**Kick-off: clean-room substrate transfer robot**

Our tool builders need a wafer transfer arm that takes substrates from stations on one side and places them on the other, two at a time. They now buy arms whose delivery they can't control. We expect to build 100 a year.

What it must do:
- Carry four vacuum hands, two facing each way, in two rows 406 mm apart. Customers' blades mount with four M4 on 28 x 54 mm.
- Load: 1.5 kg in each row at once, blades included.
- Move the hands at least 480 mm to either side of their middle position, one way in under 1 s.
- Turn at least 270 degrees, at 150 degrees/s with the hands in the middle. In that position, without blades, it must turn within a radius of 310 mm.
- Lift at least 220 mm at 450 mm/s. The blades' lowest plane is at most 750 mm above the mounting face.
- Return to a taught position within 0.1 mm.

Where it lives:
- Clean room. Apart from a short puff at a hand to release its substrate, air must never blow out of the robot towards the substrates, and no line may run outside it.
- The tool frame has four M8 on 282 x 280 mm, and is open below. Body and connectors must fit 350 x 450 mm in plan. Mass at most 60 kg.
- The controller stands apart. Its leads end in a 16-pin round power plug (200 V), a 25-pin and a 15-pin D-sub, a 6 mm vacuum tube and an 8 mm air tube.
- If power fails, the lift must stay where it is and the hands must keep their grip.

This is a premium product: cleanliness and uptime come before cost, but the cost must be defensible. We are a precision machine and sheet-metal shop. There is no money for dedicated moulds or dies at this volume, and fitters must be able to set the machine with hand tools.

The designer's answer:

**What the brief really loads**

The payload is small; reach makes it matter. I allow 5 kg for the part that carries the hands, 4.6 and 4.9 kg for two arm links, and about 33 kg for everything that the lift raises, load included. These masses are estimates.

With the arm out and the load at the blade mounts, the inertia about the turn axis is 5 x 0.56² + 3 x 0.69² + 4.6 x 0.41² + 4.9 x 0.14² = 3.9 kg m². The same masses tilt the turn bearing with about 72 N m. Folded, the inertia is only about 0.6 kg m². So the robot should turn fast only when folded.

**Reaching both sides from a small circle**

A linear slide with 480 mm of travel each way needs about a metre of guide. That can't turn within a 310 mm radius unless it telescopes, and its rails would lie open beside the substrates. Two links with a motor at each joint would fold, but would put motor mass and 200 V out in the arm.

I choose two equal links coupled by belts, with one motor at the shoulder. A 44-tooth pulley stands still on the turntable and drives 22 teeth at the elbow; 33 teeth fixed to the lower link drive 66 at the wrist. The elbow turns back by twice the shoulder's angle and the wrist forward by the shoulder's own angle, so the hands travel straight and keep their heading.

At 78 degrees from folded the travel is 2 x L x sin 78, so 480 mm needs L = 246 mm. The shoulder stands 68 mm off the turn axis, so the folded elbow reaches L - 68 + 67 mm; the 310 mm radius allows L = 311. At 280 mm the travel is 548 mm and the swept radius 279 mm. The crossbar's middle lies 68 mm beside the wrist, which brings its path back over the turn axis. A blanked seat opposite the shoulder leaves a place for a second arm.

**Lifting without opening the body**

A 234 mm drum carries the arm and rises through a split ring with 2 mm of gap. It is 271 mm long, so even on the upper buffers, 255 mm up, its lower end is still below the ring.

A vertical belt would be cheaper, but would carry the whole weight. A 20 x 10 ball screw leaves its drive belt only 323 x 0.010 / 2π / 0.0207 = 25 N. At 3,000 rpm it gives 500 mm/s, where a lead of 5 would give only 250. The 1.27 N m servo gives 1.27 x 2π x 0.9 / 0.010 = 718 N. Weight takes 323 N, and reaching 0.5 m/s in 0.1 s another 165 N, besides what spins up the screw and the rotor; the peak of 2,150 N covers both. The screw can be driven back by the load, so the motor has a spring-applied brake.

Two size-20 rails stand on 60 x 20 mm uprights. Tilt and overhang come to about 112 N m over blocks 101 mm apart, or some 550 N a block at rest, and half as much again while the lift accelerates upwards. One rail lies against a lip; the other floats and is set by running the carriage along it.

**Torque at the turn and the shoulder**

Both axes use hollow strain-wave units, 100:1, whose own crossed-roller bearings carry the load. Their tilt ratings must be confirmed against the 72 N m.

- Turn: (1.27 - 0.49) x 100 x 0.7 = 55 N m, of which 45 is used as the rating. Reaching 90 degrees/s in 0.2 s with the arm out takes 3.9 x 1.57 / 0.2 = 31 N m.
- Shoulder: (0.64 - 0.32) x 100 x 0.7 = 22 N m rated, 67 at peak. It sees about 3.6 kg m²; 180 degrees/s in 0.2 s takes 57 N m. Going out then takes 78 / 180 + 0.2 = 0.63 s.

The turn's dog meets its pads 4 degrees past the range. From 90 degrees/s with the arm out, 134 N m brakes in 2 degrees; from 180 it would need 8. The controller therefore holds the turn to 90 degrees/s with the arm out.

**A stiff elbow without a motor**

The lower belt is AT10, 32 mm wide. Twelve teeth in mesh at 73.5 N a centimetre bear 2,820 N, or 99 N m on the 35 mm pitch radius. I estimate 89 N m in an emergency stop with the arm out, so the margin is small. Before release this must be worked out again with weighed masses and the belt maker's rating; if it doesn't hold, the turn driver's current limit must come down.

One crossed-roller ring, 50 x 80 x 13, carries each of elbow and wrist. The elbow's is tilted by about 32 N m. Pulley grooves have no backlash, since play here reaches the hands.

The elbow's hub sits on its spindle with six M4 and three 4 mm dowels at a radius of 14 mm. Friction alone holds about 6 x 2,800 x 0.15 x 0.014 = 35 N m, so the dowels must share the torque. Each would take 99 / 0.014 / 3 = 2,360 N. Their holes are reamed through both pieces together, and the pair is numbered. One dowel stands 2 degrees out of step, so the pair fits only one way.

**Lines inside four turning joints**

Slip rings would shed particles and wouldn't pass vacuum. Instead, the arm's lines run through the hollow axes. Two flat bands hang as a U beside the lift. In the drum, one band winds like a clock spring between 1.9 and 2.8 turns. Smaller coils serve elbow and wrist. Only 24 V, vacuum and air enter the arm. Steel tubes guard the lines from the fast reducer inputs, and the lines part at couplings in each link.

**Keeping particles inside**

A fan in the base blows down through the open frame. At full speed down the drum displaces π/4 x 0.234² x 0.5 = 21.5 l/s; the fan should draw about 30. Vents in the turntable and drum floor let it draw on the arm too. Shoulder and elbow have stepped labyrinths with 0.5 mm of gap.

**Pieces that a machine shop can repeat**

At 100 a year, castings would need patterns and still be machined. Links, crossbar, frame plates and carriage are milled from 6061-T6 and anodised. The links are hollowed from below to 4 mm walls; each hub well and bearing seat is cut from above in one set-up, which keeps the axes parallel. Drum, floor and turntable are turned. Arm pulleys are turned and hobbed, and their flanges pressed on afterwards, so the hob can run out. Spindles are stainless 303. The body's covers are 1.5 mm stainless 304, cut, folded and welded at the top.

Servos, reducers, screw, rails, bearings, belts, valves and switches are bought.

**Building it and getting back in**

The fan and the lower buffers go on the base plate first, then the uprights with their rails, the screw with the lift motor, and the carriage with its turn drive. The coil is laid on its open tray and tried before the drum goes over it. Each link is lowered over its fixed pulley; then the elbow or wrist pulley is pushed up into the belt's loop. An eccentric idler pin tensions each arm belt, with a pin key and one M8 screw.

The lift belt is changed from below. The other four encircle the lines: an arm belt means parting three couplings and lifting off the link, and a turn or shoulder belt means drawing the lines out of its axis. That costs uptime, so belt life and the time for each change are still to be worked out and tried.

**Check against the brief**

- Hands: met; rows 406 mm apart, M4 on 28 x 54.
- Payload, 1.5 kg a row: to be tested. The drives' peaks suffice with the load at the blade mounts, but the shoulder's 57 N m is above its rated 22, so its mean load must be worked out for the buyer's cycle; a centre further out raises inertia and tilt, and the bearing ratings are still to be confirmed.
- Travel: met, 548 mm each way. Time: 0.63 s calculated, to be tested.
- Turn: met, 330 degrees, and 180 degrees/s folded. With the arm out it is held to 90.
- Folded radius: met, 279 mm.
- Lift: met, 250 mm at 500 mm/s. Lowest blade plane: met, 679 mm at the blade's seat.
- Repeatability: to be tested; 0.1 mm at the blade mounts, 0.69 m out, is 30 arc seconds at the turn axis.
- Air and lines: no line runs outside, met; inward flow to be tested.
- Clean room: not shown. The buyer has to name the class, and particles must be counted against it.
- Plan: met, about 306 x 382 mm with screw heads and connectors. Frame holes: met, four for M8 on 282 x 280 mm. Leads: met, a connector for each of the five.
- Mass: met on paper, an estimated 48 to 54 kg. To be weighed.
- Power failure: missed. Self-holding valves keep the grip while the vacuum supply lasts, and the motor's brake, still to be tested, must hold 323 x 0.010 / 2π = 0.51 N m. It acts through the lift belt, so a broken belt would let the carriage down; lower it onto its buffers before removing that belt. Before release the ball screw must get a spring-applied brake of its own, which also closes if the belt breaks under power. With the carriage on its buffers, about 43 mm of the screw stay free under the nut, but the rear cover stands only 24.5 mm from the screw's axis. Either a strong enough brake no more than 48 mm across has to be found, or the body must make room for a larger one. Something must also sense the broken belt, for the motor's encoder doesn't see the screw. If the vacuum pump can stop with the power, a tank behind a check valve must also feed the vacuum line before release. Its size depends on the leak at the customers' blades, which has to be measured, and on how long the grip must last, which the buyer has to say. The model below has neither this second brake nor the tank with its check valve.
- No moulds or dies, hand tools for setting: met.
- Cost: not costed. A priced parts list has to be set against the arms bought today.
- Delivery: not shown; suppliers have to give lead times for the bought parts.

Other dowelled pairs are drilled apart, so some will need fitting by hand. To end that, their holes must get position tolerances that always fit, or be reamed together like the elbow's.

design.py (build123d, millimetres) builds the pieces and their assembly, and ends with product, the parts list, where each made piece names the folder of its shop programs. Part 1 of 5:

FILE: design.py
"""Clean-room substrate transfer robot: lift, turn, and a belt-coupled two-link arm with a four-hand crossbar."""

import functools
import math
from collections import namedtuple

from build123d import *


def ring(radius, count, start=0.0, x=0.0, y=0.0):
    """Points evenly spaced on a circle."""
    return [(x + radius * math.cos(a := math.radians(start + 360 * k / count)), y + radius * math.sin(a)) for k in range(count)]


def grid(dx, dy, x=0.0, y=0.0):
    """The corners of a rectangle; two points if one side is 0."""
    return list(dict.fromkeys((x + i * dx / 2, y + j * dy / 2) for i in (-1, 1) for j in (-1, 1)))


def polar(radius, angle):
    return ring(radius, 1, angle)[0]


# ---------------------------------------------------------------- axes
TURN_POSE = -6  # turntable against the base
ARM_POSE = 17  # each link against the line of travel
SHOULDER_OFFSET, LINK = 68, 280
BAR_AHEAD = 14  # the crossbar's middle ahead of the wrist
STROKE, OVERRUN = 250, 5
TURN_RANGE, SHOULDER_RANGE = 165, 78  # each side of square and of folded
REDUCTION, LEAD = 100, 10

# ---------------------------------------------------------------- standards
PITCH = {2.5: 0.45, 3: 0.5, 4: 0.7, 5: 0.8, 6: 1.0, 8: 1.25}  # ISO metric coarse
CLEARANCE = {2.5: 2.9, 3: 3.4, 4: 4.5, 5: 5.5, 6: 6.6, 8: 9}  # ISO 273 medium
COUNTERBORE = {2.5: 5.5, 3: 6.5, 4: 8, 5: 10, 6: 11, 8: 14}
CAP_HEAD = {3: 5.5, 4: 7, 5: 8.5, 6: 10, 8: 13}  # ISO 4762
FLAT_HEAD = {3: 6.3, 4: 9.4}  # ISO 7046, to the sharp edge
PAN_HEAD = {2.5: (5, 2.1), 3: (5.6, 2.4), 4: (8, 3.1)}  # ISO 7045
FIT, HUB_FIT, LEAD_IN = 0.04, 0.16, 0.5  # play of a pilot in a bored and in a milled seat, off the shaft; chamfer on seats and spigots
WASHER = {4: (9, 0.8), 5: (10, 1), 8: (16, 1.6)}  # ISO 10644, captive under a head that bears on a slot
NIP, DRIVE = 0.2, 0.02  # a bearing stands proud of its seat, so that it is clamped; a dog's hole is reamed under size
PRESS = 0.08  # interference of a thin aluminium ring on its seat
# A pulley's teeth, to ISO 17396: the belt's pitch and back, its tooth's height and tip, its cord above the pulley, and the hob's module.
# The grooves are as wide and as deep as the tooth, so it seats on their floor without backlash.
Teeth = namedtuple("Teeth", "pitch back height tip cord module count")
AT5, AT10 = functools.partial(Teeth, 5, 1.5, 1.2, 2.5, 0.61, 1.5), functools.partial(Teeth, 10, 2, 2.5, 5, 0.91, 3)
TOOTH_FLANK, HOB_ANGLE = 25, 20

# ---------------------------------------------------------------- base
BODY_W, BODY_FRONT, BODY_BACK, BODY_CORNER, BODY_TOP = 300, -140, 160, 30, 500
BASE_T, BASE_LIP, BASE_CORNER, EDGE = 20, 10, 11, 0.8
SHEET, COVER_BEND, SEAM = 1.5, 5, 0.2
BODY_MIDDLE = (BODY_FRONT + BODY_BACK) / 2
FLOOR_BOLTS, JACK_SCREWS = grid(282, 280, y=BODY_MIDDLE), grid(258, 304, y=BODY_MIDDLE)
BASE_SINK = 9  # counterbores in the base plate
RING_OD, RING_ID, RING_T, RING_SCREWS = 278, 238, 6, grid(10, 262)
DRUM_HOLE = 240
TOP_T, FRAME_H = 12.5, 466
FRAME_TOP, FRAME_MIDDLE = BASE_T + FRAME_H, BASE_T + FRAME_H / 2
POST_W, POST_T, POST_Y, POST_SCREWS = 36, 12, -12, 18
POST_X = BODY_W / 2 - SHEET - POST_T / 2
SIDE_SCREW_Z, TOP_SCREWS = (120, 290, 460), grid(286, 0, y=12)
UPRIGHT_W, UPRIGHT_T, UPRIGHT_LIP, UPRIGHT_SCREWS, UPRIGHT_PINS, RAIL_X = 60, 20, 3, 25, 48, 82
RAIL_Y = BODY_BACK - SHEET - UPRIGHT_T
UPRIGHT_Y = RAIL_Y + UPRIGHT_T / 2
REAR_SCREW_X, REAR_SCREW_Z = 18, (-180, 0, 180)  # on an upright
# Going down at 500 mm/s the drum displaces 21.5 l/s. The fan draws 30 l/s at 70 Pa, so air still flows inward round the drum.
FAN_AT, FAN_SIZE, FAN_T, FAN_SCREWS, FAN_BORE, GUARD_T, FAN_Z = (88, -66), 92, 38, 82.5, 88, 2, 10  # sunk into the base plate
EARTH_SCREWS, EARTH_STUD_Z = [*((-65 - 15 * k, 30) for k in range(4)), (125, 118), (50, -127)], 50  # one for each wire, on a spot that is masked when anodising
TABLE_EARTH, DRUM_EARTH, PLATE_EARTH, LINK_EARTH, BAR_EARTH = (-48, -85), (74, -20), (38, -18), (112, 12), (-30, 42)  # masked too

# ---------------------------------------------------------------- connector box
BOX_X, BOX_W, BOX_Z0, BOX_Z1, BOX_D, BOX_FLANGE, BOX_RETURN = -38, 118, 22, 215, 50, 30, 18
BOX_STUDS = [(x, z) for x in (-40, 40) for z in (BOX_Z0 + 11, BOX_Z1 + 19)]
BOX_OPENING = (110, 42, 208)  # width, bottom, top
PANEL_SCREWS = grid(135, 98, y=199)
POWER_AT, POWER_SCREWS, POWER_HOLE = (-35, 79), 29, 27.5
SIGNAL_AT, ENCODER_AT = (-17, 44), (23, 68)
DSUB = {25: (53, 47.04, 38.5), 15: (39, 33.32, 24.8)}  # IEC 60807 shells B and A: flange, jack screws, shell
DSUB_CUTOUT, JACK_POST_H = (4, 11.4), 4.8  # rear mounting: over the shell's length, and height; the post ends 6.3 from the flange, where the plug's flange mates
VACUUM_AT, AIR_AT = (10, 93), (34, 96)
PANEL_W, PANEL_Z0, PANEL_Z1, PANEL_T = 151, 130, 256, 5
PLATE_SCREWS, PLATE_SPACER = [(-48, 165), (-48, 220)], 15  # hold the board plate to the loop post
BOARD_T, SPACER = 1.6, 8
JUNCTION_SIZE, JUNCTION_Z, JUNCTION_SCREWS = (106, 76), 164, grid(96, 50, y=8)
CELL_AT, CELL_PEGS, CELL_PEG_D = (-12, 27), [(2.75, 6), (49.23, -6)], 2.64  # an AA holder for the encoders' lithium cell
PLUG_H = 2.2  # JST GH plugs: the wires above the board
JUNCTION_PLUGS = {"arm": -40, "turn left": -24, "turn right": -15.5, "shoulder encoder": -4.5, "turn encoder": 9, "lift low": 21, "lift high": 30, "lift encoder": 42}  # x on the lower edge
JUNCTION_INLETS = {"signals": (-22, 4), "limits": (4, 4), "encoders": (26, 4), "fan": (45, 4), "shoulder switches": (-36, -9)}  # upright plugs

# ---------------------------------------------------------------- lift
RAIL_W, RAIL_H, RAIL_L, RAIL_PITCH = 20, 18, 460, 60  # size-20 profile rail, ISO 12090
RAIL_HOLES = [RAIL_PITCH * (k - 3.5) for k in range(8)]
BLOCK_W, BLOCK_L, BLOCK_H, BLOCK_SCREWS, BLOCK_Z = 44, 74, 30, (32, 36), (78, 179)
SCREW_Y, SCREW_D, NUT_D, NUT_FLANGE, NUT_L = 134, 20, 36, 10, 55  # ball screw 20 x 10, nut to DIN 69051
NUT_CIRCLE = 47
NUT_SCREWS = ring(NUT_CIRCLE / 2, 4, 45)
LIFT_TEETH, LIFT_CENTRES, LIFT_BELT_Z = AT5(26), 72.5, 12
BELT_PIT, BELT_PIT_Y, BELT_LID, BELT_LID_SCREWS = (54, 125, 20), 94.5, (86, 137, 7), grid(48, 125)
LIFT_MOTOR_Y = SCREW_Y - LIFT_CENTRES
MOTOR_PLATE, MOTOR_PLATE_SCREWS, ADJUST = (96, 62, 14), (78, 40), 4
SUPPORT, SUPPORT_SCREWS = (88, 48, 30), (70, 28)
THRUST_BEARING, TOP_BEARING, THRUST_NIP = (15, 32, 9), (10, 22, 6), 0.5  # 7002 and 6900
THRUST_TOP = BASE_T + SUPPORT[2] + THRUST_NIP
TOP_BLOCK, TOP_BLOCK_SCREWS = (60, 30, 16), grid(44, 0)
CAP_D, CAP_T, CAP_BORE, CAP_SCREWS = 48, 5, 27, ring(20, 4, 45)
BUFFER_D, BUFFER_H, BUFFER_X = 20, 15, 90
CARRIAGE_W, CARRIAGE_T, BLOCK_SINK = 208, 14, 3
CARRIAGE_Y1 = RAIL_Y - BLOCK_H
CARRIAGE_Y0, BUFFER_Y = CARRIAGE_Y1 - CARRIAGE_T, CARRIAGE_Y1 - CARRIAGE_T / 2
CARRIAGE_Z0, CARRIAGE_Z1 = BASE_T + BUFFER_H + OVERRUN, FRAME_TOP - BUFFER_H - STROKE - OVERRUN
SWITCH_T, SWITCH_REACH = 7.5, 12  # flat inductive switch: thickness, sensing spot from its screw
LIFT_DOG_Y, LIFT_TRIP = 145, 6  # a switch sees the dog 3.5 before its spot: it trips halfway through the overrun
BRACKET_W, BRACKET_H, BRACKET_BACK, BRACKET_SCREWS, BRACKET_SINK = 74, 32, 22, (60, 18), 6.5
BRACKET_Z = FRAME_MIDDLE - STROKE / 2 + SWITCH_REACH
TABLE_W, TABLE_T, TABLE_FRONT, TABLE_TOP, TABLE_SCREW_X, TABLE_DOWEL_X = 120, 16, -118, 192, 42, 20
TABLE_BOTTOM = TABLE_TOP - TABLE_T
GUSSET_T, GUSSET_TIP, GUSSET_H, GUSSET_TOP_SCREWS, GUSSET_BACK_SCREWS = 12, -50, 86, (-36, 48), (38, 72)
GUSSET_X = (TABLE_W - GUSSET_T) / 2
# The lift's lines are bonded side by side into two flat PTFE clean-room bands, one on the other, which can't stray sideways.
# They hang as a U under the drum, between a post and a bracket, and roll on radii of 56 and 51: eight diameters or more.
# Motor power runs at one edge and the encoders at the other, with the earth wires and the tubes between them.
LOOP_LINES = ({"turn power": 6, "shoulder power": 6}, {"drum earth": 3, "table earth": 3}, {"vacuum": 6, "air": 4}, {"arm": 5, "shoulder switches": 4},
              {"turn right": 2.5, "turn left": 2.5}, {"shoulder encoder": 5, "turn encoder": 5})  # each lane: diameters in the outer and the inner band
LINES = {name: d for lane in LOOP_LINES for name, d in lane.items()}
LOOP_X, LOOP_MOVING_Y, LOOP_Z, SQUEEZE = -106, 10, 86, 0.94  # its plane, the bracket's face, the U's centre; what a clamp leaves of a line
CLAMP, CLAMP_SCREWS, LOOP_POST_T, LOOP_POST_H, LOOP_CLAMP_Z = (48, 18, 16), 41, 10, 222, 232
LOOP_FIXED_Y = BODY_FRONT + SHEET + PANEL_T + PLATE_SPACER + LOOP_POST_T
LOOP_BRACKET_T, LOOP_BRACKET_Z, LOOP_BRACKET_SCREWS = 2, 150, (26, 42)
CLIP, CLIP_AT, CLIP_SPACER = (20, 26, 12, 2), (22, 134), 35  # bore, outside, width and tail; its screw's y and z: it holds the lines on the turn axis, under the sleeve

# ---------------------------------------------------------------- drives
# servo: frame, length, flange, pilot, hole circle, screw, shaft, shaft length, key
LIFT_SERVO, TURN_SERVO, SHOULDER_SERVO = ((60, length, 7, 50, 70, 5, 14, 30, 5) for length in (126, 100, 80))
# strain-wave unit: case, its height and hole circle, pilot, output, its height and hole circle, screw, input, its bore and how far it stands out
TURN_UNIT, SHOULDER_UNIT = (110, 26, 102, 64, 85, 40, 77, 4, 38, 29, 15.5), (90, 22, 84, 54, 70, 37, 62, 3, 30, 21, 14.5)
CASE_SCREWS, OUTPUT_SCREWS, INPUT_SCREWS, PILOT = 12, 16, 6, 2
TURN_TEETH, TURN_CENTRES, SHOULDER_TEETH, SHOULDER_CENTRES, SHOULDER_MOTOR_WAY = AT5(34), 85, AT5(28), 70, 235
MOTOR_BELT_W, MOTOR_PULLEY_W, INPUT_PULLEY_H, INPUT_WEB = 10, 15, 25, 7
# bridge: inside, leg, foot width, length, height, plate, foot, screw pitch along, screw
TURN_BRIDGE, SHOULDER_BRIDGE = (64, 6, 14, 64, 36, 10, 8, 36, 5), (64, 4, 12, 60, 31, 10, 5, 24, 4)
DOG_R, DOG_D, STOP_BLOCK, STOP_Y, STOP_SCREWS = 78, 10, (12, 34, 36), 76.5, 22
PAD_D, PAD_T, PAD_Z = 15, 4, 28  # the dog meets a pad 4 degrees past the range
TURN_SWITCH_AT = polar(DOG_R, TURN_RANGE + 5 - 90)  # sees the dog 4 degrees before its spot, and is set in a wide hole

# ---------------------------------------------------------------- drum and turntable
DRUM_D, TURNTABLE_TOP, TURNTABLE_T = 234, 521, 12
DRUM_WALL, DRUM_SPIGOT, SPIGOT_WALL, DRUM_SCREW_IN = 4, 14, 6, 8
DRUM_SCREW_WAYS = [22.5 + 60 * k for k in range(6)]
FLOOR_Z, FLOOR_RIM, FLOOR_T = TABLE_TOP + TURN_UNIT[5] - PILOT, 8, 12
DRUM_Z, TURNTABLE_Z = FLOOR_Z + FLOOR_RIM, TURNTABLE_TOP - TURNTABLE_T
DRUM_L = TURNTABLE_Z - DRUM_Z
BLANK_D, BLANK_T, BLANK_SCREWS, COVER_GAP = 88, 4, ring(23.5, 4), 0.6
NECK_FLOOR, NECK_BORE, NECK_SPIGOT, NECK_SCREWS = 10, 124, 58, ring(36, 6)
NECK_DOWELS = [polar(36, a) for a in (90, 210)]  # clock the fixed pulley, and take the belt's torque
NECK_VENTS, VENT_D = [polar(53, a) for a in (205, 255, 345)], 12  # the fan draws the arm's air through these
# In the drum the lines are one band, which stands on edge on a smooth tray and winds like a clock spring: 1.9 to 2.8 turns and 1.2 m for the turn, 140 degrees a metre each way.
DRUM_LINES = ("shoulder power", "vacuum", "arm", "air", "drum earth", "shoulder encoder", "shoulder switches")  # from the tray up
COIL_R, COIL_SWEEP, COIL_END = (101, 54), 870, 150  # its outer and inner end, and the way in which the outer one is clamped
TRAY_BORE, TRAY_T, TRAY_SCREWS, TRAY_SPACER = 64, 3, ring(95, 3, 90), FLOOR_RIM + DRUM_SPIGOT - FLOOR_T
DRUM_CLAMP, DRUM_CLAMP_X, DRUM_CLAMP_Y, DRUM_CLAMP_Z = (51, 11, 12), 62, 22, 385  # the upper one hangs under the turntable
# Above that clamp the arm's lines lie in a free bow, which gives them 0.5 m between clamps for the shoulder, under 160 degrees a metre each way.
BOW_X, BOW_Y, BOW_Z = 34, -35, 445  # the middle of its half turn
DRUM_BRACKET_SCREWS = grid(24, 0, DRUM_CLAMP_X, 37)
TRAY_BRACKET_R, TRAY_BRACKET_W, TRAY_BRACKET_SCREWS, TRAY_CLAMP_H = 104, 16, (80, 94), TRAY_SPACER + TRAY_T + DRUM_CLAMP[0] / 2 + 0.5
TURN_SLEEVE, SHOULDER_SLEEVE, ELBOW_SLEEVE, WRIST_SLEEVE = (25, 22, 94, 10, 45), (18, 15.5, 87, 7, 38), (19, 16.5, 79, 10, 20.5), (22, 19.5, 65, 46, 29)  # outside, bore, length, grip, head
SLEEVE_SLIT, SLEEVE_HEAD_T, SLEEVE_FLANGE_T = 2.5, 2, 3

# ---------------------------------------------------------------- arm
LINK_GAP, LOWER_H, UPPER_H, SHOULDER_R, ELBOW_R = 2, 75, 65, 89, 67
LOWER_Z = TURNTABLE_TOP + LINK_GAP
UPPER_Z = LOWER_Z + LOWER_H + LINK_GAP
LOWER_TOP, UPPER_TOP = LOWER_Z + LOWER_H, UPPER_Z + UPPER_H
SHOULDER_COVER_D, ELBOW_COVER_D, COVER_T = 173, 119, 3
SHOULDER_COVER_SCREWS, ELBOW_COVER_SCREWS = ring(81.5, 4, 45), ring(53.5, 4)
WRIST_RING_D, WRIST_RING_T, RING_SEAT, BEARING_SCREWS = 113, 6.5, 6, ring(50, 8)
WALL, LID_T, LID_RIM, LID_SCREW_IN, LID_SPLIT, POCKET_R = 4, 3, 2, 7.5, 96, 10
WALL_SCREWS = {SHOULDER_R: (0.22, 0.53, 0.655, 0.7), ELBOW_R: (0.22, 0.38, 0.81, 0.855)}  # along the lower and the upper link: three pairs for the lids, one for the guard
ARM_BEARING, BEARING_STOP, INNER_STOP = (50, 80, 13), 73, 57  # crossed-roller ring RB5013 and its shoulders
BOSS_DEPTH = RING_SEAT + ARM_BEARING[2] + 3
# With 12 teeth in mesh at 73.5 N a cm of width, the lower belt bears 2820 N, or 99 N m at the elbow. The shoulder's peak asks 34 N m of it.
# With the arm out it takes 45% of the turn's torque: 60 N m at the peak, 67 with a hand blocked, and 89 in an emergency stop at the current limit.
LOWER_TEETH, UPPER_TEETH, LOWER_BELT_W, UPPER_BELT_W, BELT_PLAY = (AT10(44), AT10(22)), (AT5(33), AT5(66)), 32, 16, 0.5  # 2 : 1, then 1 : 2
LOWER_PULLEY_W, UPPER_PULLEY_W = LOWER_BELT_W + BELT_PLAY, UPPER_BELT_W + BELT_PLAY
LOWER_BELT, UPPER_BELT, LOWER_BELT_Z, UPPER_BELT_Z = 940, 825, 557, 623
LOWER_EDGE, UPPER_EDGE = LOWER_BELT_Z - LOWER_BELT_W / 2, UPPER_BELT_Z - UPPER_BELT_W / 2  # each belt stands on a flange of both its pulleys
FLANGE_T, FLANGE_SEAT, COLLAR_GAP = 1.5, 6, 2
LABYRINTH, SKIRT_H = 0.5, LINK_GAP + LID_T - 0.5  # the gap round and over a fixed pulley's skirt
COUPLINGS, COUPLING_L, INSERTION = {"air": 8.5, "arm": 9, "vacuum": 10.5}, 32, 13  # in each link; a tube goes that far into a push-in fitting
ARM_CLAMP, ARM_CLAMP_SCREWS, ARM_CLAMP_X, CLAMP_PAD = (44, 14, 12), 37, 112, 10
COIL_CLAMP, COIL_CLAMP_SCREWS, COIL_CLAMP_DROP, COIL_FOOT_SCREWS = (30, 9, 8), 23, 15.5, grid(9, 0, 14)  # holds the lines where they pass the belt, on a bracket under the link's pad
# The lines in a link: the side that they keep to, the y of their couplings, and the x and y at which they go down past the belt.
LOWER_RUN, UPPER_RUN = (1, 43, 226, 50), (-1, -18, 155, -18)
# Under the elbow and the wrist pulley they lie coiled between the lid and a guard. The elbow's coil is a band on edge, in a pan of the lid; the wrist's lies flat.
# Between clamps they have 1 m for the elbow and 0.55 m for the wrist, under 160 degrees a metre each way; wound up, the coils keep a radius of 5 cable diameters.
ARM_COIL_X, ARM_COIL_R, ELBOW_COIL, WRIST_COIL = LINK - 11, 59, (90, -675), (-100, 280)  # middle and outer radius; start and sweep
PAN_D, PAN_WALL, PAN_FLOOR, PAN_DROP, LID_RELIEF_X = 125, 1.5, 1.5, 3, 140
BELT_GUARD_T, BELT_GUARD_X, BELT_GUARD_BORE, BELT_GUARD_DROP = 1.2, 180, 56, FLANGE_T + 1  # its top lies so far under the belt
IDLER_RIM, IDLER_BEARING, IDLER_THROW = 1.5, (20, 32, 7), 4  # 6804; the eccentric takes up 2 mm of belt or more each way
IDLER_THREAD = 17  # the tap's lead ends past the screw's tip, and the drill's point under the link's top
# An idler has the least diameter that its belt's high-flex cords allow on their back; its middle lies drop below the link's pad, and its bearings recess deep.
Idler = namedtuple("Idler", "x d width drop recess foot")
WIDE_IDLER = Idler(168, 80, LOWER_PULLEY_W + BELT_PLAY, LOWER_TOP - BOSS_DEPTH - LOWER_BELT_Z, 2, 36)
IDLER = Idler(200, 50, UPPER_PULLEY_W + BELT_PLAY, UPPER_TOP - BOSS_DEPTH - UPPER_BELT_Z, 1.5, 30)
# hub: diameter, thickness of its rim, screw circle, ledge thickness and bore, height of its seat, and the way in which the cables leave its well
SHOULDER_HUB, ELBOW_HUB = (152, 5, 140, 6, 124, 580.5, 26), (98, 6, 82, 8, 64, 640, -22)
OUTPUT_Z, HUB_WEB = TURNTABLE_TOP + NECK_FLOOR + SHOULDER_UNIT[5], 7  # the shoulder hub's middle lies on the reducer
ELBOW_SET, WRIST_SET = 360 / LOWER_TEETH[1].count, 2  # degrees of slot in the elbow's hub, play round the wrist pulley's screws: each spans one tooth of its belt
# A limit switch trips 1 degree past the shoulder's range, and braking from full speed takes 6.5 more
SHOULDER_TRIP, SHOULDER_OVERRUN, SHOULDER_BUFFER, SHOULDER_BUFFER_Z = 1, 8, (15, 12), 34
SHOULDER_STOP_R, SHOULDER_STOP_H, SHOULDER_DOG_R, SHOULDER_DOG_HALF, SHOULDER_DOG_T = (45.5, 61.5), 42, (45.5, 60), 20, 20
TRACK_R, SWITCH_GAP, SWITCH_D, SWITCH_L, SWITCH_WELL = 52.5, 0.5, 8, 55, 20  # the circle of the shoulder's buffers and switches; room for a socket on a switch's nut
SWITCH_PLUG = (11, 30, 6)  # M8 socket to IEC 61076-2-104: diameter, length, thread
STEM_D, STEM_BORE, STEM_TOP, STEM_R = 37, ELBOW_SLEEVE[0], 636, 14
# The stem's dowels bear more than the belt, without play: their holes are reamed through hub and spindle as a pair. One stands out of step, so that the pair fits one way only.
STEM_SCREWS, STEM_DOWELS = ring(STEM_R, 6, 30), [polar(STEM_R, a) for a in (0, 120, 242)]
STEM_DOWEL_D, STEM_DOWEL_IN, STEM_WEB = 4, 6, ELBOW_HUB[5] + ELBOW_HUB[1] - STEM_TOP  # diameter, depth in the spindle, and the hub's thickness over it
SPINDLE_PILOT, FOOT_SCREWS, FOOT_DOWEL, WRIST_BORE = 26, ring(18, 6, 30), (18, 0), WRIST_SLEEVE[0]
WRIST_HUB_D, WRIST_PILOT, WRIST_SCREWS, WRIST_DOWEL = 72, 36, ring(28, 6, 30), (-28, 0)

# ---------------------------------------------------------------- crossbar
BAR_L, BAR_W, BAR_H, BAR_R, BAR_Z, BAR_COVER_T = 510, 120, 45, 3, 687, 2.5
BAR_WALL, BAR_FLOOR = 3, 6
BAR_SCREWS = [(x, 125 * k) for x in (-55.5, 55.5) for k in range(-2, 3)]
WINDOW, WINDOW_Y, WINDOW_OPENING, WINDOW_SCREWS, WINDOW_SINK = (48, 80, 3), 148, (24, 59), (36, 70), 2
HAND, HAND_Y, HAND_CHANNEL, HAND_REBATE = (236, 80, 12), 203, 32, 70
BLADE_CLAMP, BLADE_SCREWS, BLADE_X = (40, 80, 4), (28, 54), 96
HAND_SCREWS, HAND_DOWELS, PORT_X, SEAL = grid(80, 48), [(-28, -33), (28, 33)], 45, (7, 1.5)
WRIST_AT = (BAR_AHEAD, SHOULDER_OFFSET)
TUBE_Z = BAR_Z + 19
MANIFOLD, MANIFOLD_Y, MANIFOLD_SCREWS, SUPPLY_X, OUTLET = (54, 26, 30), 236, 26, 22, (21, 24)
GAUGE, GAUGE_SCREWS, GAUGE_BRACKET_T, GAUGE_FOOT_X, GAUGE_FOOT_SCREWS = (10, 54, 28), 32, 2, 18, 22  # vacuum switch
HAND_FILTER_Y, AIR_FILTER_Y, FILTER_D, FILTER_L, LUG, TEE_ARM, ELBOW_ARM = 158, 194, 11, 44, 10, 17, 14
TEES, BAR_CLAMP_AT, BAR_PLINTH = [(-37, 6), (41, 12)], (6, 30), 10.5  # vacuum and air; the clamp before them takes the wrist's twist
TERMINAL_SIZE, TERMINAL_AT, TERMINAL_SCREWS = (62, 70), (6, -43), grid(52, 36)
TERMINAL_PLUGS = {"far switch 1": (-25, 1), "far switch 2": (-16, 1), "arm": (1, 1), "far valves": (20, 1),
                  "near switch 1": (-18, -1), "near switch 2": (-6, -1), "near valves": (18, -1)}  # x and edge


# ================================================================ features
TOP, BOTTOM = (Align.CENTER, Align.CENTER, Align.MAX), (Align.CENTER, Align.CENTER, Align.MIN)


def up(points, z=0.0):
    """Places on a face that looks up."""
    return [Pos(x, y, z) for x, y in points]


def down(points, z=0.0):
    return [Pos(x, y, z) * Rot(180, 0, 0) for x, y in points]


def facing(way, points):
    """Places on a face that looks along way."""
    return [Location(Plane(p, z_dir=way)) for p in points]


def radial(radius, z):
    return [Rot(0, 0, a) * Pos(radius, 0, z) * Rot(0, 90, 0) for a in DRUM_SCREW_WAYS]


def drill(places, d, depth):
    with Locations(*places):
        Cylinder(d / 2, depth, align=TOP, mode=Mode.SUBTRACT)


def tap(places, m, depth, under=3):
    """A blind thread, drilled so many pitches deeper."""
    drill(places, m, depth)
    drill(places, round(m - PITCH[m] + 0.01, 1) if m > 2.5 else 2.05, depth + under * PITCH[m])


def counterbore(places, m, depth, sink):
    drill(places, CLEARANCE[m], depth)
    drill(places, COUNTERBORE[m], sink)


def countersink(places, m, depth):
    drill(places, CLEARANCE[m], depth)
    with Locations(*[p * Pos(0, 0, 0.5) for p in places]):
        Cone(m / 2, FLAT_HEAD[m] / 2 + 0.5, (FLAT_HEAD[m] - m) / 2 + 0.5, align=TOP, mode=Mode.SUBTRACT)


def seat(places, d, depth):
    """A bore with its lead-in."""
    drill(places, d, depth)
    with Locations(*places):
        Cone(d / 2, d / 2 + LEAD_IN, LEAD_IN, align=TOP, mode=Mode.SUBTRACT)


def slots(points, m, z, depth, travel=ADJUST):
    """Screw slots along y, for setting a belt."""
    with BuildSketch(Plane.XY.offset(z)) as sketch:
        with Locations(*points):
            SlotCenterToCenter(travel, CLEARANCE[m], rotation=90)
    extrude(sketch.sketch, amount=depth, mode=Mode.SUBTRACT)


def rod(d, z0, z1, at=(0, 0), mode=Mode.ADD):
    with Locations((*at, z0)):
        Cylinder(d / 2, z1 - z0, align=BOTTOM, mode=mode)


def block(x0, x1, y0, y1, z0, z1, mode=Mode.ADD):
    with Locations(((x0 + x1) / 2, (y0 + y1) / 2, (z0 + z1) / 2)):
        Box(abs(x1 - x0), abs(y1 - y0), abs(z1 - z0), mode=mode)


def slab(sketch, z0, z1, mode=Mode.ADD):
    extrude(Pos(0, 0, z0) * sketch, amount=z1 - z0, dir=(0, 0, 1), mode=mode)


def rounded(w, d, r):
    with BuildSketch(mode=Mode.PRIVATE) as sketch:
        RectangleRounded(w, d, r)
    return sketch.sketch


def turned(*corners):
    """Revolves an outline of (diameter, z) about z; a third number chamfers that corner."""
    points = []
    for k, (d, z, *edge) in enumerate(corners):
        here = Vector(d / 2, z)
        neighbours = [Vector(c[0] / 2, c[1]) for c in (corners[k - 1], corners[(k + 1) % len(corners)])]
        points += [here + (n - here).normalized() * edge[0] for n in neighbours] if edge else [here]
    with BuildSketch(Plane.XZ) as sketch:
        Polygon(*points, align=None)
    revolve(sketch.sketch, axis=Axis.Z)


def folded(points, t, radius):
    """The section of a sheet that is bent along a centre line, with that inside radius."""
    line, sides, bends = [Vector(*p) for p in points], ([], []), []
    for k, p in enumerate(line):
        before, after = (p - line[k - 1]) if k else (line[1] - p), (line[k + 1] - p) if k < len(line) - 1 else (p - line[k - 1])
        a, b = (Vector(-v.Y, v.X).normalized() for v in (before, after))
        for side, way in zip(sides, (1, -1)):
            side.append(p + (a + b) * (way * t / 2 / (1 + a.dot(b))))
            if 0 < k < len(line) - 1:
                bends.append((side[-1], radius + t * (before.cross(after).Z * way < 0)))
    with BuildSketch() as sketch:
        Polygon(*sides[1], *sides[0][::-1], align=None)
        for corner, r in bends:
            fillet(sketch.vertices().sort_by_distance(corner)[0], r)
    return sketch.sketch


def break_edge(part, size=EDGE):
    """Chamfers the outline of the top face."""
    chamfer(part.faces().filter_by(Plane.XY).sort_by(Axis.Z)[-1].outer_wire().edges(), size)


def pitch_r(teeth):
    return teeth.count * teeth.pitch / math.pi / 2


def tip_d(teeth):
    return round(2 * (pitch_r(teeth) - teeth.cord), 2)


def root_r(teeth):
    return tip_d(teeth) / 2 - teeth.height


def relief_d(teeth):
    """A diameter that the hob runs out over."""
    return math.floor(2 * root_r(teeth) - 0.3)


def groove_half_angle(teeth, r):
    """In radians; the flanks are involutes."""
    base, seat = teeth.module * teeth.count / 2 * math.cos(math.radians(HOB_ANGLE)), root_r(teeth)
    involute = lambda at: math.tan(a := math.acos(min(1, base / at))) - a
    return teeth.tip / 2 / seat + involute(r) - involute(seat)


def grooves(teeth, z0, z1):
    """Cuts the grooves of a pulley; one is centred on +x."""
    radii = (root_r(teeth), root_r(teeth) + teeth.height / 2, tip_d(teeth) / 2 + 0.1)
    left, right = ([polar(r, s * math.degrees(groove_half_angle(teeth, r))) for r in radii] for s in (1, -1))
    with BuildSketch() as groove:
        with BuildLine():
            ThreePointArc(*right)
            Polyline(right[2], (radii[2] + 0.5, 0), left[2])
            ThreePointArc(*left)
            Line(left[0], right[0])
        make_face()
    with BuildSketch() as sketch:
        with PolarLocations(0, teeth.count):
            add(groove.sketch)
    slab(sketch.sketch, z0, z1, Mode.SUBTRACT)


def body_outline(inset=0.0):
    w, c, y0, y1 = BODY_W / 2 - inset, BODY_CORNER - inset * (2 - math.sqrt(2)), BODY_FRONT + inset, BODY_BACK - inset
    return [(-w, y0 + c), (-w + c, y0), (w - c, y0), (w, y0 + c), (w, y1 - c), (w - c, y1), (-w + c, y1), (-w, y1 - c)]


# ================================================================ base frame
UPRIGHT_BOLTS = [p for s in (-1, 1) for p in grid(UPRIGHT_SCREWS, 0, s * RAIL_X, UPRIGHT_Y)]
UPRIGHT_DOWELS = [p for s in (-1, 1) for p in grid(UPRIGHT_PINS, 0, s * RAIL_X, UPRIGHT_Y)]
POST_BOLTS = grid(2 * POST_X, POST_SCREWS, y=POST_Y)
LOOP_POST_Y = LOOP_FIXED_Y - LOOP_POST_T / 2
LOOP_POST_BOLTS = grid(24, 0, LOOP_X, LOOP_POST_Y)
BUFFERS = grid(2 * BUFFER_X, 0, y=BUFFER_Y)
SUPPORT_DOWELS = grid(SUPPORT_SCREWS[0], 0)
TOP_BLOCK_BOLTS = [(x, y + SCREW_Y) for x, y in TOP_BLOCK_SCREWS]


def make_base_plate():
    with BuildPart() as part:
        with BuildSketch() as plan:
            with Locations((0, BODY_MIDDLE)):
                Rectangle(BODY_W, BODY_BACK - BODY_FRONT + 2 * BASE_LIP)
            chamfer(plan.vertices(), BASE_CORNER)
        extrude(amount=BASE_T)
        break_edge(part)
        slab(Pos(0, BELT_PIT_Y) * rounded(*BELT_PIT), 0, BASE_T, Mode.SUBTRACT)  # the lift belt is changed from below
        slab(Pos(0, BELT_PIT_Y) * rounded(*(size + 2 * SEAM for size in BELT_LID[:2]), BELT_LID[2] + SEAM), 0, LID_T, Mode.SUBTRACT)
        tap(down([(x, y + BELT_PIT_Y) for x, y in BELT_LID_SCREWS], LID_T), 3, 7)
        counterbore(up(FLOOR_BOLTS, BASE_T), 8, BASE_T, BASE_SINK)
        drill(up(JACK_SCREWS, BASE_T), 6, BASE_T)
        counterbore(down(UPRIGHT_BOLTS), 8, BASE_T, BASE_SINK)
        counterbore(down(POST_BOLTS + LOOP_POST_BOLTS), 5, BASE_T, BASE_SINK)
        drill(up(UPRIGHT_DOWELS + [(x, y + SCREW_Y) for x, y in SUPPORT_DOWELS], BASE_T), 6, 10)
        counterbore(down(grid(*SUPPORT_SCREWS, y=SCREW_Y)), 6, BASE_T, BASE_SINK)
        tap(up(BUFFERS, BASE_T), 6, 13)
        tap(up(grid(*MOTOR_PLATE_SCREWS, y=LIFT_MOTOR_Y), BASE_T), 5, 13)
        tap(up(EARTH_SCREWS, BASE_T), 4, 12)
        slab(Pos(*FAN_AT) * rounded(FAN_SIZE + 4, FAN_SIZE + 4, 8), FAN_Z, BASE_T, Mode.SUBTRACT)  # exhaust
        drill(up([FAN_AT], FAN_Z), FAN_BORE, FAN_Z)
        drill(up(grid(FAN_SCREWS, FAN_SCREWS, *FAN_AT), FAN_Z), 4, FAN_Z)
    return part.part


def make_belt_lid():
    """Closes the lift belt's pit from below.."""
    with BuildPart() as part:
        slab(rounded(*BELT_LID), 0, LID_T)
        countersink(down(BELT_LID_SCREWS), 3, LID_T)
    return part.part


def rail_post(datum):
    """Carries a rail. Two dowels in each end, reamed from the rail's seat, bring both seats into one plane.."""
    with BuildPart() as part:
        block(-UPRIGHT_W / 2, UPRIGHT_W / 2, 0, UPRIGHT_T, -FRAME_H / 2, FRAME_H / 2)
        if datum:
            block(RAIL_W / 2, UPRIGHT_W / 2, -UPRIGHT_LIP, 0, -FRAME_H / 2, FRAME_H / 2)
        else:
            tap(facing((-1, 0, 0), [(-UPRIGHT_W / 2, LIFT_DOG_Y - RAIL_Y, s * (STROKE / 2 + LIFT_TRIP)) for s in (-1, 1)]), 3, 7)
        tap(facing((0, -1, 0), [(0, 0, z) for z in RAIL_HOLES]), 5, 12)
        tap(facing((0, 1, 0), [(REAR_SCREW_X, UPRIGHT_T, z) for z in REAR_SCREW_Z]), 4, 10)
        for end, z in ((up, FRAME_H / 2), (down, -FRAME_H / 2)):
            tap(end(grid(UPRIGHT_SCREWS, 0, y=UPRIGHT_T / 2), z), 8, 18)
            drill(end(grid(UPRIGHT_PINS, 0, y=UPRIGHT_T / 2), z), 6, 11)
    return part.part


def make_upright():
    """The datum rail lies against its lip."""
    return rail_post(True)


def make_plain_upright():
    """Has no lip: its rail floats 0.5 each way on its screws, and is set parallel by running the carriage along it."""
    return rail_post(False)


def make_side_post():
    """Backs the seam of the covers.."""
    with BuildPart() as part:
        Box(POST_T, POST_W, FRAME_H, align=BOTTOM)
        drill(facing((1, 0, 0), [(POST_T / 2, 0, z - BASE_T) for z in SIDE_SCREW_Z]), 4, POST_T)
        tap(up(grid(0, POST_SCREWS), FRAME_H) + down(grid(0, POST_SCREWS)), 5, 11)
    return part.part


def make_top_plate():
    """Ties the frame together.."""
    with BuildPart() as part:
        with BuildSketch():
            Polygon(*body_outline(SHEET + 0.5), align=None)
            Circle(DRUM_HOLE / 2, mode=Mode.SUBTRACT)
        extrude(amount=TOP_T)
        break_edge(part, 2.5)  # room for the covers' weld beads
        counterbore(up(UPRIGHT_BOLTS, TOP_T), 8, TOP_T, 8.5)
        drill(up(POST_BOLTS + TOP_BLOCK_BOLTS, TOP_T), CLEARANCE[5], TOP_T)
        drill(up(POST_BOLTS + TOP_BLOCK_BOLTS, TOP_T), 9, 5.5)
        drill(up(RING_SCREWS + TOP_SCREWS, TOP_T), 4, TOP_T)
        drill(up(BUFFERS + UPRIGHT_DOWELS, TOP_T), 6, TOP_T)
    return part.part


def make_loop_post():
    """Backs the standing leg of the cable loop, and carries the board plate.."""
    with BuildPart() as part:
        Box(CLAMP[0], LOOP_POST_T, LOOP_POST_H, align=BOTTOM)
        on_front = lambda points: facing((0, -1, 0), [(x, -LOOP_POST_T / 2, z - BASE_T) for x, z in points])
        drill(on_front(grid(CLAMP_SCREWS, 0, y=LOOP_CLAMP_Z)), 3, LOOP_POST_T)
        drill(on_front([(BOX_X + x - LOOP_X, z) for x, z in PLATE_SCREWS]), 4, LOOP_POST_T)
        tap(down([(x - LOOP_X, 0) for x, _ in LOOP_POST_BOLTS]), 5, 11)
    return part.part


def lanes(widths):
    """The middles of lanes side by side."""
    return [sum(widths[:k]) + width / 2 - sum(widths) / 2 for k, width in enumerate(widths)]


def saddle(size, screws, widths, roofs):
    """Its roof is stepped, so that it grips the cables of every lane."""
    length, height, depth = size
    with BuildPart() as part:
        Box(length, depth, height, align=BOTTOM)
        for x, width, roof in zip(lanes(widths), widths, roofs):
            block(x - width / 2, x + width / 2, -depth, depth, 0, roof, Mode.SUBTRACT)
        drill(up(grid(screws, 0), height), CLEARANCE[3], height)
    return part.part


LOOP_LANES = [max(lane.values()) + 0.5 for lane in LOOP_LINES]


def make_cable_clamp():
    return saddle(CLAMP, CLAMP_SCREWS, LOOP_LANES, [round(SQUEEZE * sum(lane.values()), 1) for lane in LOOP_LINES])


def band_lanes(names):
    return [LINES[name] + 0.3 for name in names]


def band_clamp(size, screws, names):
    """Grips these lines side by side.."""
    return saddle(size, screws, band_lanes(names), [round(SQUEEZE * LINES[name], 1) for name in names])


def make_drum_clamp():
    """Its screws lie flush, for the unwound coil leans on it."""
    with BuildPart() as part:
        add(band_clamp(DRUM_CLAMP, CLAMP_SCREWS, DRUM_LINES))
        break_edge(part)
        countersink(up(grid(CLAMP_SCREWS, 0), DRUM_CLAMP[1]), 3, DRUM_CLAMP[1])
    return part.part


def make_coil_clamp():
    return band_clamp(COIL_CLAMP, COIL_CLAMP_SCREWS, COUPLINGS)


# ================================================================ covers
def cover_section(side):
    """side is -1 for the front cover and 1 for the rear one."""
    corners = body_outline(SHEET / 2)[:4] if side < 0 else body_outline(SHEET / 2)[4:]
    return folded([(corners[0][0], side * SEAM), *corners, (corners[-1][0], side * SEAM)], SHEET, COVER_BEND)

def make_front_cover():
    width, z0, z1 = BOX_OPENING
    on_front = lambda points: facing((0, -1, 0), [(BOX_X + x, BODY_FRONT, z - BASE_T) for x, z in points])
    with BuildPart() as part:
        slab(cover_section(-1), 0, BODY_TOP - SHEET - BASE_T)
        with BuildSketch(Plane.XZ.offset(-BODY_FRONT)):  # behind the connector box
            with Locations((BOX_X, (z0 + z1) / 2 - BASE_T)):
                RectangleRounded(width, z1 - z0, 2)
        extrude(amount=-SHEET, mode=Mode.SUBTRACT)
        drill(on_front(PANEL_SCREWS), CLEARANCE[4], SHEET)
        drill(on_front(BOX_STUDS), 5, SHEET)
        for s in (-1, 1):
            drill(facing((s, 0, 0), [(s * BODY_W / 2, POST_Y, z - BASE_T) for z in SIDE_SCREW_Z]), 5, SHEET)
    return part.part


REAR_SCREWS = [(s * (RAIL_X + REAR_SCREW_X), BODY_BACK, FRAME_MIDDLE + z) for s in (-1, 1) for z in REAR_SCREW_Z]


def make_rear_cover():
    with BuildPart() as part:
        slab(cover_section(1), 0, BODY_TOP - SHEET - BASE_T)
        drill(facing((0, 1, 0), [(x, y, z - BASE_T) for x, y, z in REAR_SCREWS]), 5, SHEET)
    return part.part


def cover_top(side):
    with BuildPart() as part:
        with BuildSketch() as plan:
            Polygon(*body_outline(), align=None)
            fillet(plan.vertices(), COVER_BEND + SHEET)
            Circle(DRUM_HOLE / 2, mode=Mode.SUBTRACT)
            with Locations((0, side * (SEAM - BODY_W / 2))):
                Rectangle(2 * BODY_W, BODY_W, mode=Mode.SUBTRACT)
        extrude(amount=SHEET)
        drill(up([p for p in RING_SCREWS + TOP_SCREWS if p[1] * side > 0], SHEET), 5, SHEET)
    return part.part


def make_front_top():
    return cover_top(-1)


def make_rear_top():
    return cover_top(1)


def make_ring_half():
    with BuildPart() as part:
        turned((RING_ID, 0), (RING_OD, 0), (RING_OD, RING_T, EDGE), (RING_ID, RING_T))
        block(-RING_OD, SEAM / 2, -RING_OD, RING_OD, 0, RING_T, Mode.SUBTRACT)
        counterbore(up([p for p in RING_SCREWS if p[0] > 0], RING_T), 4, RING_T, 4)
    return part.part


def make_connector_box():
    """Origin: on the cover, under the middle of the box, at floor height."""
    h, zone = SHEET / 2, 2 * SHEET
    x, y, z0, z1 = BOX_W / 2 - h, -BOX_D + h, BOX_Z0 + h, BOX_Z1 - h
    on_face = lambda points, y=-BOX_D: facing((0, -1, 0), [(px, y, pz) for px, pz in points])
    with BuildPart() as part:
        upright = folded([(-h, BOX_Z0 + BOX_RETURN), (-h, z0), (y, z0), (y, z1), (-h, z1), (-h, BOX_Z1 + BOX_FLANGE)], SHEET, SHEET)
        extrude(Plane.YZ * upright, amount=BOX_W / 2 - zone, both=True)
        slab(folded([(-x, 0), (-x, y), (x, y), (x, 0)], SHEET, SHEET), BOX_Z0 + zone, BOX_Z1 - zone)
        for s in (-1, 1):  # the sides reach out to close the corners
            block(s * (x - h), s * (x + h), -BOX_D + zone + 1, 0, BOX_Z0, BOX_Z1)
        drill(on_face([POWER_AT]), POWER_HOLE, SHEET)
        drill(on_face(grid(POWER_SCREWS, POWER_SCREWS, *POWER_AT)), CLEARANCE[3], SHEET)
        drill(on_face([VACUUM_AT]), 10.5, SHEET)
        drill(on_face([AIR_AT]), 14.5, SHEET)
        for pins, at in ((25, SIGNAL_AT), (15, ENCODER_AT)):  # D-sub cut-outs to IEC 60807
            with BuildSketch(Plane.XZ.offset(BOX_D)):
                with Locations(at):
                    RectangleRounded(DSUB[pins][2] + DSUB_CUTOUT[0], DSUB_CUTOUT[1], 2)
                    SlotCenterToCenter(DSUB[pins][1], 3.2)
            extrude(amount=-SHEET, mode=Mode.SUBTRACT)
    return part.part


def make_board_plate():
    """Carries the junction board, and earths its screens."""
    with BuildPart() as part:
        with BuildSketch():
            with Locations((0, (PANEL_Z0 + PANEL_Z1) / 2 - JUNCTION_Z)):
                RectangleRounded(PANEL_W, PANEL_Z1 - PANEL_Z0, 4)
        extrude(amount=PANEL_T)
        drill(up([PLATE_EARTH, *((x, z - JUNCTION_Z) for x, z in PANEL_SCREWS)], PANEL_T), 4, PANEL_T)
        drill(up([(x, z - JUNCTION_Z) for x, z in BOX_STUDS if z > PANEL_Z0], PANEL_T), 14, PANEL_T)
        drill(up(JUNCTION_SCREWS, PANEL_T), 3, PANEL_T)
        countersink(up([(x, z - JUNCTION_Z) for x, z in PLATE_SCREWS], PANEL_T), 4, PANEL_T)
    return part.part


def board(size, screws, pegs=()):
    with BuildPart() as part:
        Box(*size, BOARD_T, align=BOTTOM)
        drill(up(screws, BOARD_T), 3.2, BOARD_T)
        if pegs:
            drill(up(pegs, BOARD_T), CELL_PEG_D, BOARD_T)
    return part.part


def make_junction_board():
    return board(JUNCTION_SIZE, JUNCTION_SCREWS, [(CELL_AT[0] + x, CELL_AT[1] + y) for x, y in CELL_PEGS])


def make_terminal_board():
    return board(TERMINAL_SIZE, TERMINAL_SCREWS)


# ================================================================ lift
def make_screw_support():
    w, d, h = SUPPORT
    with BuildPart() as part:
        Box(w, d, h, align=BOTTOM)
        drill(up([(0, 0)], h), CAP_BORE, h)
        seat(up([(0, 0)], h), THRUST_BEARING[1], 2 * THRUST_BEARING[2] - THRUST_NIP)
        tap(up(CAP_SCREWS, h), 4, 9)
        tap(down(grid(*SUPPORT_SCREWS)), 6, 16)
        drill(down(SUPPORT_DOWELS), 6, 11)
    return part.part


def make_bearing_cap():
    with BuildPart() as part:
        turned((CAP_BORE, 0), (CAP_D, 0), (CAP_D, CAP_T, LEAD_IN), (CAP_BORE, CAP_T, LEAD_IN))
        drill(up(CAP_SCREWS, CAP_T), CLEARANCE[4], CAP_T)
    return part.part


def make_bearing_block():
    """Hangs under the top plate; the ball screw's upper bearing floats in it."""
    with BuildPart() as part:
        Box(*TOP_BLOCK, align=BOTTOM)
        seat(down([(0, 0)]), TOP_BEARING[1], TOP_BEARING[2] + 1)
        drill(down([(0, 0)]), 18, TOP_BLOCK[2])
        drill(down(TOP_BLOCK_SCREWS), 5, TOP_BLOCK[2])
    return part.part


def motor_screws(servo):
    return ring(servo[4] / 2, 4, 45)


def make_motor_plate():
    w, d, t = MOTOR_PLATE
    with BuildPart() as part:
        Box(w, d, t, align=BOTTOM)
        seat(up([(0, 0)], t), LIFT_SERVO[3], t)
        drill(up(motor_screws(LIFT_SERVO), t), 5, t)
        slots(grid(*MOTOR_PLATE_SCREWS), 5, 0, t)
    return part.part


BLOCK_BOLTS = [p for s in (-1, 1) for z in BLOCK_Z for p in grid(*BLOCK_SCREWS, s * RAIL_X, z)]
TABLE_BOLTS = grid(2 * TABLE_SCREW_X, 0, y=TABLE_TOP - TABLE_T / 2)
TABLE_DOWELS = grid(2 * TABLE_DOWEL_X, 0, y=TABLE_TOP - TABLE_T / 2)
GUSSET_BOLTS = [(s * GUSSET_X, TABLE_BOTTOM - drop) for s in (-1, 1) for drop in GUSSET_BACK_SCREWS]


def make_carriage_plate():
    """Lies flat: y is the height above its lower edge, and z = 0 is the face on the blocks."""
    at = lambda points: up([(x, z - CARRIAGE_Z0) for x, z in points], CARRIAGE_T)
    with BuildPart() as part:
        with BuildSketch():
            Rectangle(CARRIAGE_W, CARRIAGE_Z1 - CARRIAGE_Z0, align=(Align.CENTER, Align.MIN))
            with Locations((0, 50)):
                RectangleRounded(80, 60, 10, mode=Mode.SUBTRACT)
        extrude(amount=CARRIAGE_T)
        counterbore(at(BLOCK_BOLTS), 5, CARRIAGE_T, BLOCK_SINK)
        drill(at(GUSSET_BOLTS), CLEARANCE[5], CARRIAGE_T)
        drill(at(TABLE_BOLTS), CLEARANCE[6], CARRIAGE_T)
        drill(at(TABLE_DOWELS), 6, 11)
        drill(at(grid(*BRACKET_SCREWS, y=BRACKET_Z)), 6, CARRIAGE_T)
    return part.part


def make_nut_bracket():
    reach = SCREW_Y - CARRIAGE_Y1
    with BuildPart() as part:
        block(-BRACKET_W / 2, BRACKET_W / 2, -reach, BRACKET_BACK, -BRACKET_H / 2, BRACKET_H / 2)
        seat(down([(0, 0)], -BRACKET_H / 2), NUT_D + 0.2, BRACKET_H)
        tap(down(NUT_SCREWS, -BRACKET_H / 2), 6, 12)
        counterbore(facing((0, 1, 0), [(x, BRACKET_BACK, z) for x, z in grid(*BRACKET_SCREWS)]), 6, reach + BRACKET_BACK, BRACKET_SINK)
        drill(facing((-1, 0, 0), [(-BRACKET_W / 2, LIFT_DOG_Y - SCREW_Y, 0)]), 5 - DRIVE, 10)  # pin that trips the limit switches
    return part.part


def bridge_screws(bridge):
    inside, leg, foot, _, _, _, _, pitch, _ = bridge
    return grid(inside + 2 * leg + foot, pitch)


def case_screws(unit):
    return ring(unit[2] / 2, CASE_SCREWS, 180 / CASE_SCREWS)


def output_screws(unit):
    return ring(unit[6] / 2, OUTPUT_SCREWS)


TURN_SWITCH_SCREWS = grid(2 * (TURN_SWITCH_AT[0] + SWITCH_REACH), 0, y=TURN_SWITCH_AT[1])
GUSSET_TOP_BOLTS = [(s * GUSSET_X, y) for s in (-1, 1) for y in GUSSET_TOP_SCREWS]


def make_table():
    with BuildPart() as part:
        with BuildSketch() as plan:
            Polygon((-TABLE_W / 2, TABLE_FRONT), (TABLE_W / 2, TABLE_FRONT), (TABLE_W / 2, CARRIAGE_Y0), (-TABLE_W / 2, CARRIAGE_Y0), align=None)
            chamfer(plan.vertices().group_by(Axis.Y)[0], 8)
        extrude(amount=TABLE_T)
        seat(up([(0, 0)], TABLE_T), TURN_UNIT[3], TABLE_T)
        drill(up([*case_screws(TURN_UNIT), TABLE_EARTH], TABLE_T), 4, TABLE_T)
        drill(up([(x, y - TURN_CENTRES) for x, y in bridge_screws(TURN_BRIDGE)], TABLE_T), 5, TABLE_T)
        drill(up(grid(0, STOP_SCREWS, y=STOP_Y), TABLE_T), CLEARANCE[6], TABLE_T)
        drill(up(GUSSET_TOP_BOLTS + TURN_SWITCH_SCREWS, TABLE_T), CLEARANCE[5], TABLE_T)
        on_back = lambda points: facing((0, 1, 0), [(x, CARRIAGE_Y0, TABLE_T / 2) for x, _ in points])
        tap(on_back(TABLE_BOLTS), 6, 13)
        drill(on_back(TABLE_DOWELS), 6, 10)
    return part.part


def make_gusset():
    """Lies flat: x is the robot's y, and y = 0 is the edge under the table."""
    with BuildPart() as part:
        with BuildSketch():
            Polygon((GUSSET_TIP, 0), (GUSSET_TIP, -14), (CARRIAGE_Y0 - 16, -GUSSET_H), (CARRIAGE_Y0, -GUSSET_H), (CARRIAGE_Y0, 0), align=None)
        extrude(amount=GUSSET_T / 2, both=True)
        tap(facing((0, 1, 0), [(y, 0, 0) for y in GUSSET_TOP_SCREWS]), 5, 11)
        tap(facing((1, 0, 0), [(CARRIAGE_Y0, -drop, 0) for drop in GUSSET_BACK_SCREWS]), 5, 13)
        drill(up([(y, LOOP_BRACKET_Z - TABLE_BOTTOM) for y in LOOP_BRACKET_SCREWS] + [(CLIP_AT[0], CLIP_AT[1] - TABLE_BOTTOM)], GUSSET_T / 2), 4, GUSSET_T)
    return part.part


def make_loop_bracket():
    """Holds the moving leg of the cable loop."""
    t, face = LOOP_BRACKET_T, LOOP_MOVING_Y
    with BuildPart() as part:
        slab(folded([(LOOP_X - CLAMP[0] / 2, face + t / 2), (-TABLE_W / 2 - t / 2, face + t / 2), (-TABLE_W / 2 - t / 2, LOOP_BRACKET_SCREWS[1] + 8)], t, t), -12, 12)
        drill(facing((0, -1, 0), [(x, face, 0) for x, _ in grid(CLAMP_SCREWS, 0, LOOP_X)]), CLEARANCE[3], t)
        drill(facing((-1, 0, 0), [(-TABLE_W / 2 - t, y, 0) for y in LOOP_BRACKET_SCREWS]), CLEARANCE[4], t)
    return part.part


# ================================================================ turn and shoulder drives
def motor_bridge(bridge, servo):
    """A hat section over the motor's pulley; its feet stand on z = 0, and the belt leaves along y."""
    inside, leg, foot, length, height, plate, foot_t, _, m = bridge
    with BuildPart() as part:
        Box(inside + 2 * leg + 2 * foot, length, foot_t, align=BOTTOM)
        Box(inside + 2 * leg, length, height, align=BOTTOM)
        Box(inside, length, height - plate, align=BOTTOM, mode=Mode.SUBTRACT)
        seat(up([(0, 0)], height), servo[3], plate)
        drill(up(motor_screws(servo), height), servo[5], plate)
        slots(bridge_screws(bridge), m, 0, foot_t)
    return part.part


def make_turn_bridge():
    return motor_bridge(TURN_BRIDGE, TURN_SERVO)


def make_shoulder_bridge():
    return motor_bridge(SHOULDER_BRIDGE, SHOULDER_SERVO)


def input_screws(unit):
    return ring((unit[8] + unit[9]) / 4, INPUT_SCREWS, 15)


def input_pulley(unit, teeth):
    """Sits on the end of a reducer's hollow input shaft; z = 0 is that end."""
    shaft, bore, recess, z0 = unit[8], unit[9] - 2, unit[8] + 2, -INPUT_PULLEY_H
    with BuildPart() as part:
        turned((recess, z0, LEAD_IN), (tip_d(teeth), z0, LEAD_IN), (tip_d(teeth), z0 + MOTOR_PULLEY_W), (relief_d(teeth), z0 + MOTOR_PULLEY_W), (relief_d(teeth), PILOT, LEAD_IN),
               (shaft, PILOT, LEAD_IN), (shaft, 0), (bore, 0), (bore, -INPUT_WEB), (recess, -INPUT_WEB))
        grooves(teeth, z0, z0 + MOTOR_PULLEY_W)
        drill(up(input_screws(unit)), 3.2, INPUT_WEB)
    return part.part


def make_turn_input_pulley():
    return input_pulley(TURN_UNIT, TURN_TEETH)


def make_shoulder_input_pulley():
    return input_pulley(SHOULDER_UNIT, SHOULDER_TEETH)


def make_turn_stop():
    w, d, h = STOP_BLOCK
    with BuildPart() as part:
        Box(w, d, h, align=BOTTOM)
        tap(down(grid(0, STOP_SCREWS)), 6, 11)
        drill(facing((1, 0, 0), [(w / 2, 0, PAD_Z)]), 4, w)
    return part.part


def cable_sleeve(d, bore, length, grip, head):
    """Lines a hollow spindle, with which it turns; its barb snaps under the piece that its head lies on.
    It is slit from end to end, so it closes under a thumb, and the barb's sloped back lets it be drawn out."""
    barb, t = -grip - SEAM, SLEEVE_HEAD_T
    with BuildPart() as part:
        turned((bore, -length), (d - 0.5, -length), (d - 0.5, barb - 2.8), (d + 0.7, barb - 0.7), (d + 0.7, barb - 0.5), (d - 0.1, barb), (d - 0.1, 0), (head, 0), (head, t), (bore, t, 1))
        block(0, head, -SLEEVE_SLIT / 2, SLEEVE_SLIT / 2, -length, t, Mode.SUBTRACT)
    return part.part


def sleeve_screws(sleeve):
    return ring(sleeve[4] / 2 - 5, 3, 90)


def guard_tube(sleeve):
    """Keeps the lines off a reducer's fast input, 0.75 clear of it or more. It is piloted in the output's hub and screwed flat to it; 50 N at its mouth bend it 0.03."""
    (d, bore, length, grip, head), t = sleeve, SLEEVE_FLANGE_T
    with BuildPart() as part:
        turned((bore, -length, LEAD_IN), (d - 0.5, -length), (d - 0.5, -grip), (d - FIT, 1 - grip), (d - FIT, 0), (head, 0), (head, t, LEAD_IN), (bore, t, 2))
        countersink(up(sleeve_screws(sleeve), t), 3, t)
    return part.part


def make_turn_sleeve():
    return guard_tube(TURN_SLEEVE)


def make_shoulder_sleeve():
    return guard_tube(SHOULDER_SLEEVE)


def make_elbow_sleeve():
    return cable_sleeve(*ELBOW_SLEEVE)


def make_wrist_sleeve():
    return cable_sleeve(*WRIST_SLEEVE)


TRAY_BRACKET_BOLTS = [polar(r, COIL_END) for r in TRAY_BRACKET_SCREWS]


def make_drum_floor():
    spigot, top = DRUM_D - 2 * DRUM_WALL - 0.1, FLOOR_RIM + DRUM_SPIGOT
    rim = DRUM_D - 2 * (DRUM_WALL + SPIGOT_WALL)
    with BuildPart() as part:
        turned((TURN_SLEEVE[0], PILOT), (TURN_UNIT[4], PILOT), (TURN_UNIT[4], 0, LEAD_IN), (DRUM_D, 0, LEAD_IN), (DRUM_D, FLOOR_RIM), (spigot, FLOOR_RIM), (spigot, top, 1),
               (rim, top), (rim, FLOOR_T), (TURN_SLEEVE[0], FLOOR_T, LEAD_IN))
        drill(up(output_screws(TURN_UNIT), FLOOR_T), CLEARANCE[4], FLOOR_T)
        drill(up(ring(DOG_R, 6), FLOOR_T), 44, FLOOR_T)  # the fan draws the arm's air through these
        tap(up(sleeve_screws(TURN_SLEEVE), FLOOR_T), 3, 6.5)
        tap(up(TRAY_SCREWS, FLOOR_T), 3, 8)
        tap(up(TRAY_BRACKET_BOLTS, FLOOR_T), 4, 7.5)
        drill(up([(0, -DOG_R)], FLOOR_T), DOG_D - DRIVE, FLOOR_T)
        drill(radial(DRUM_D / 2 - DRUM_WALL, FLOOR_RIM + DRUM_SCREW_IN), 4, SPIGOT_WALL + 1)
    return part.part
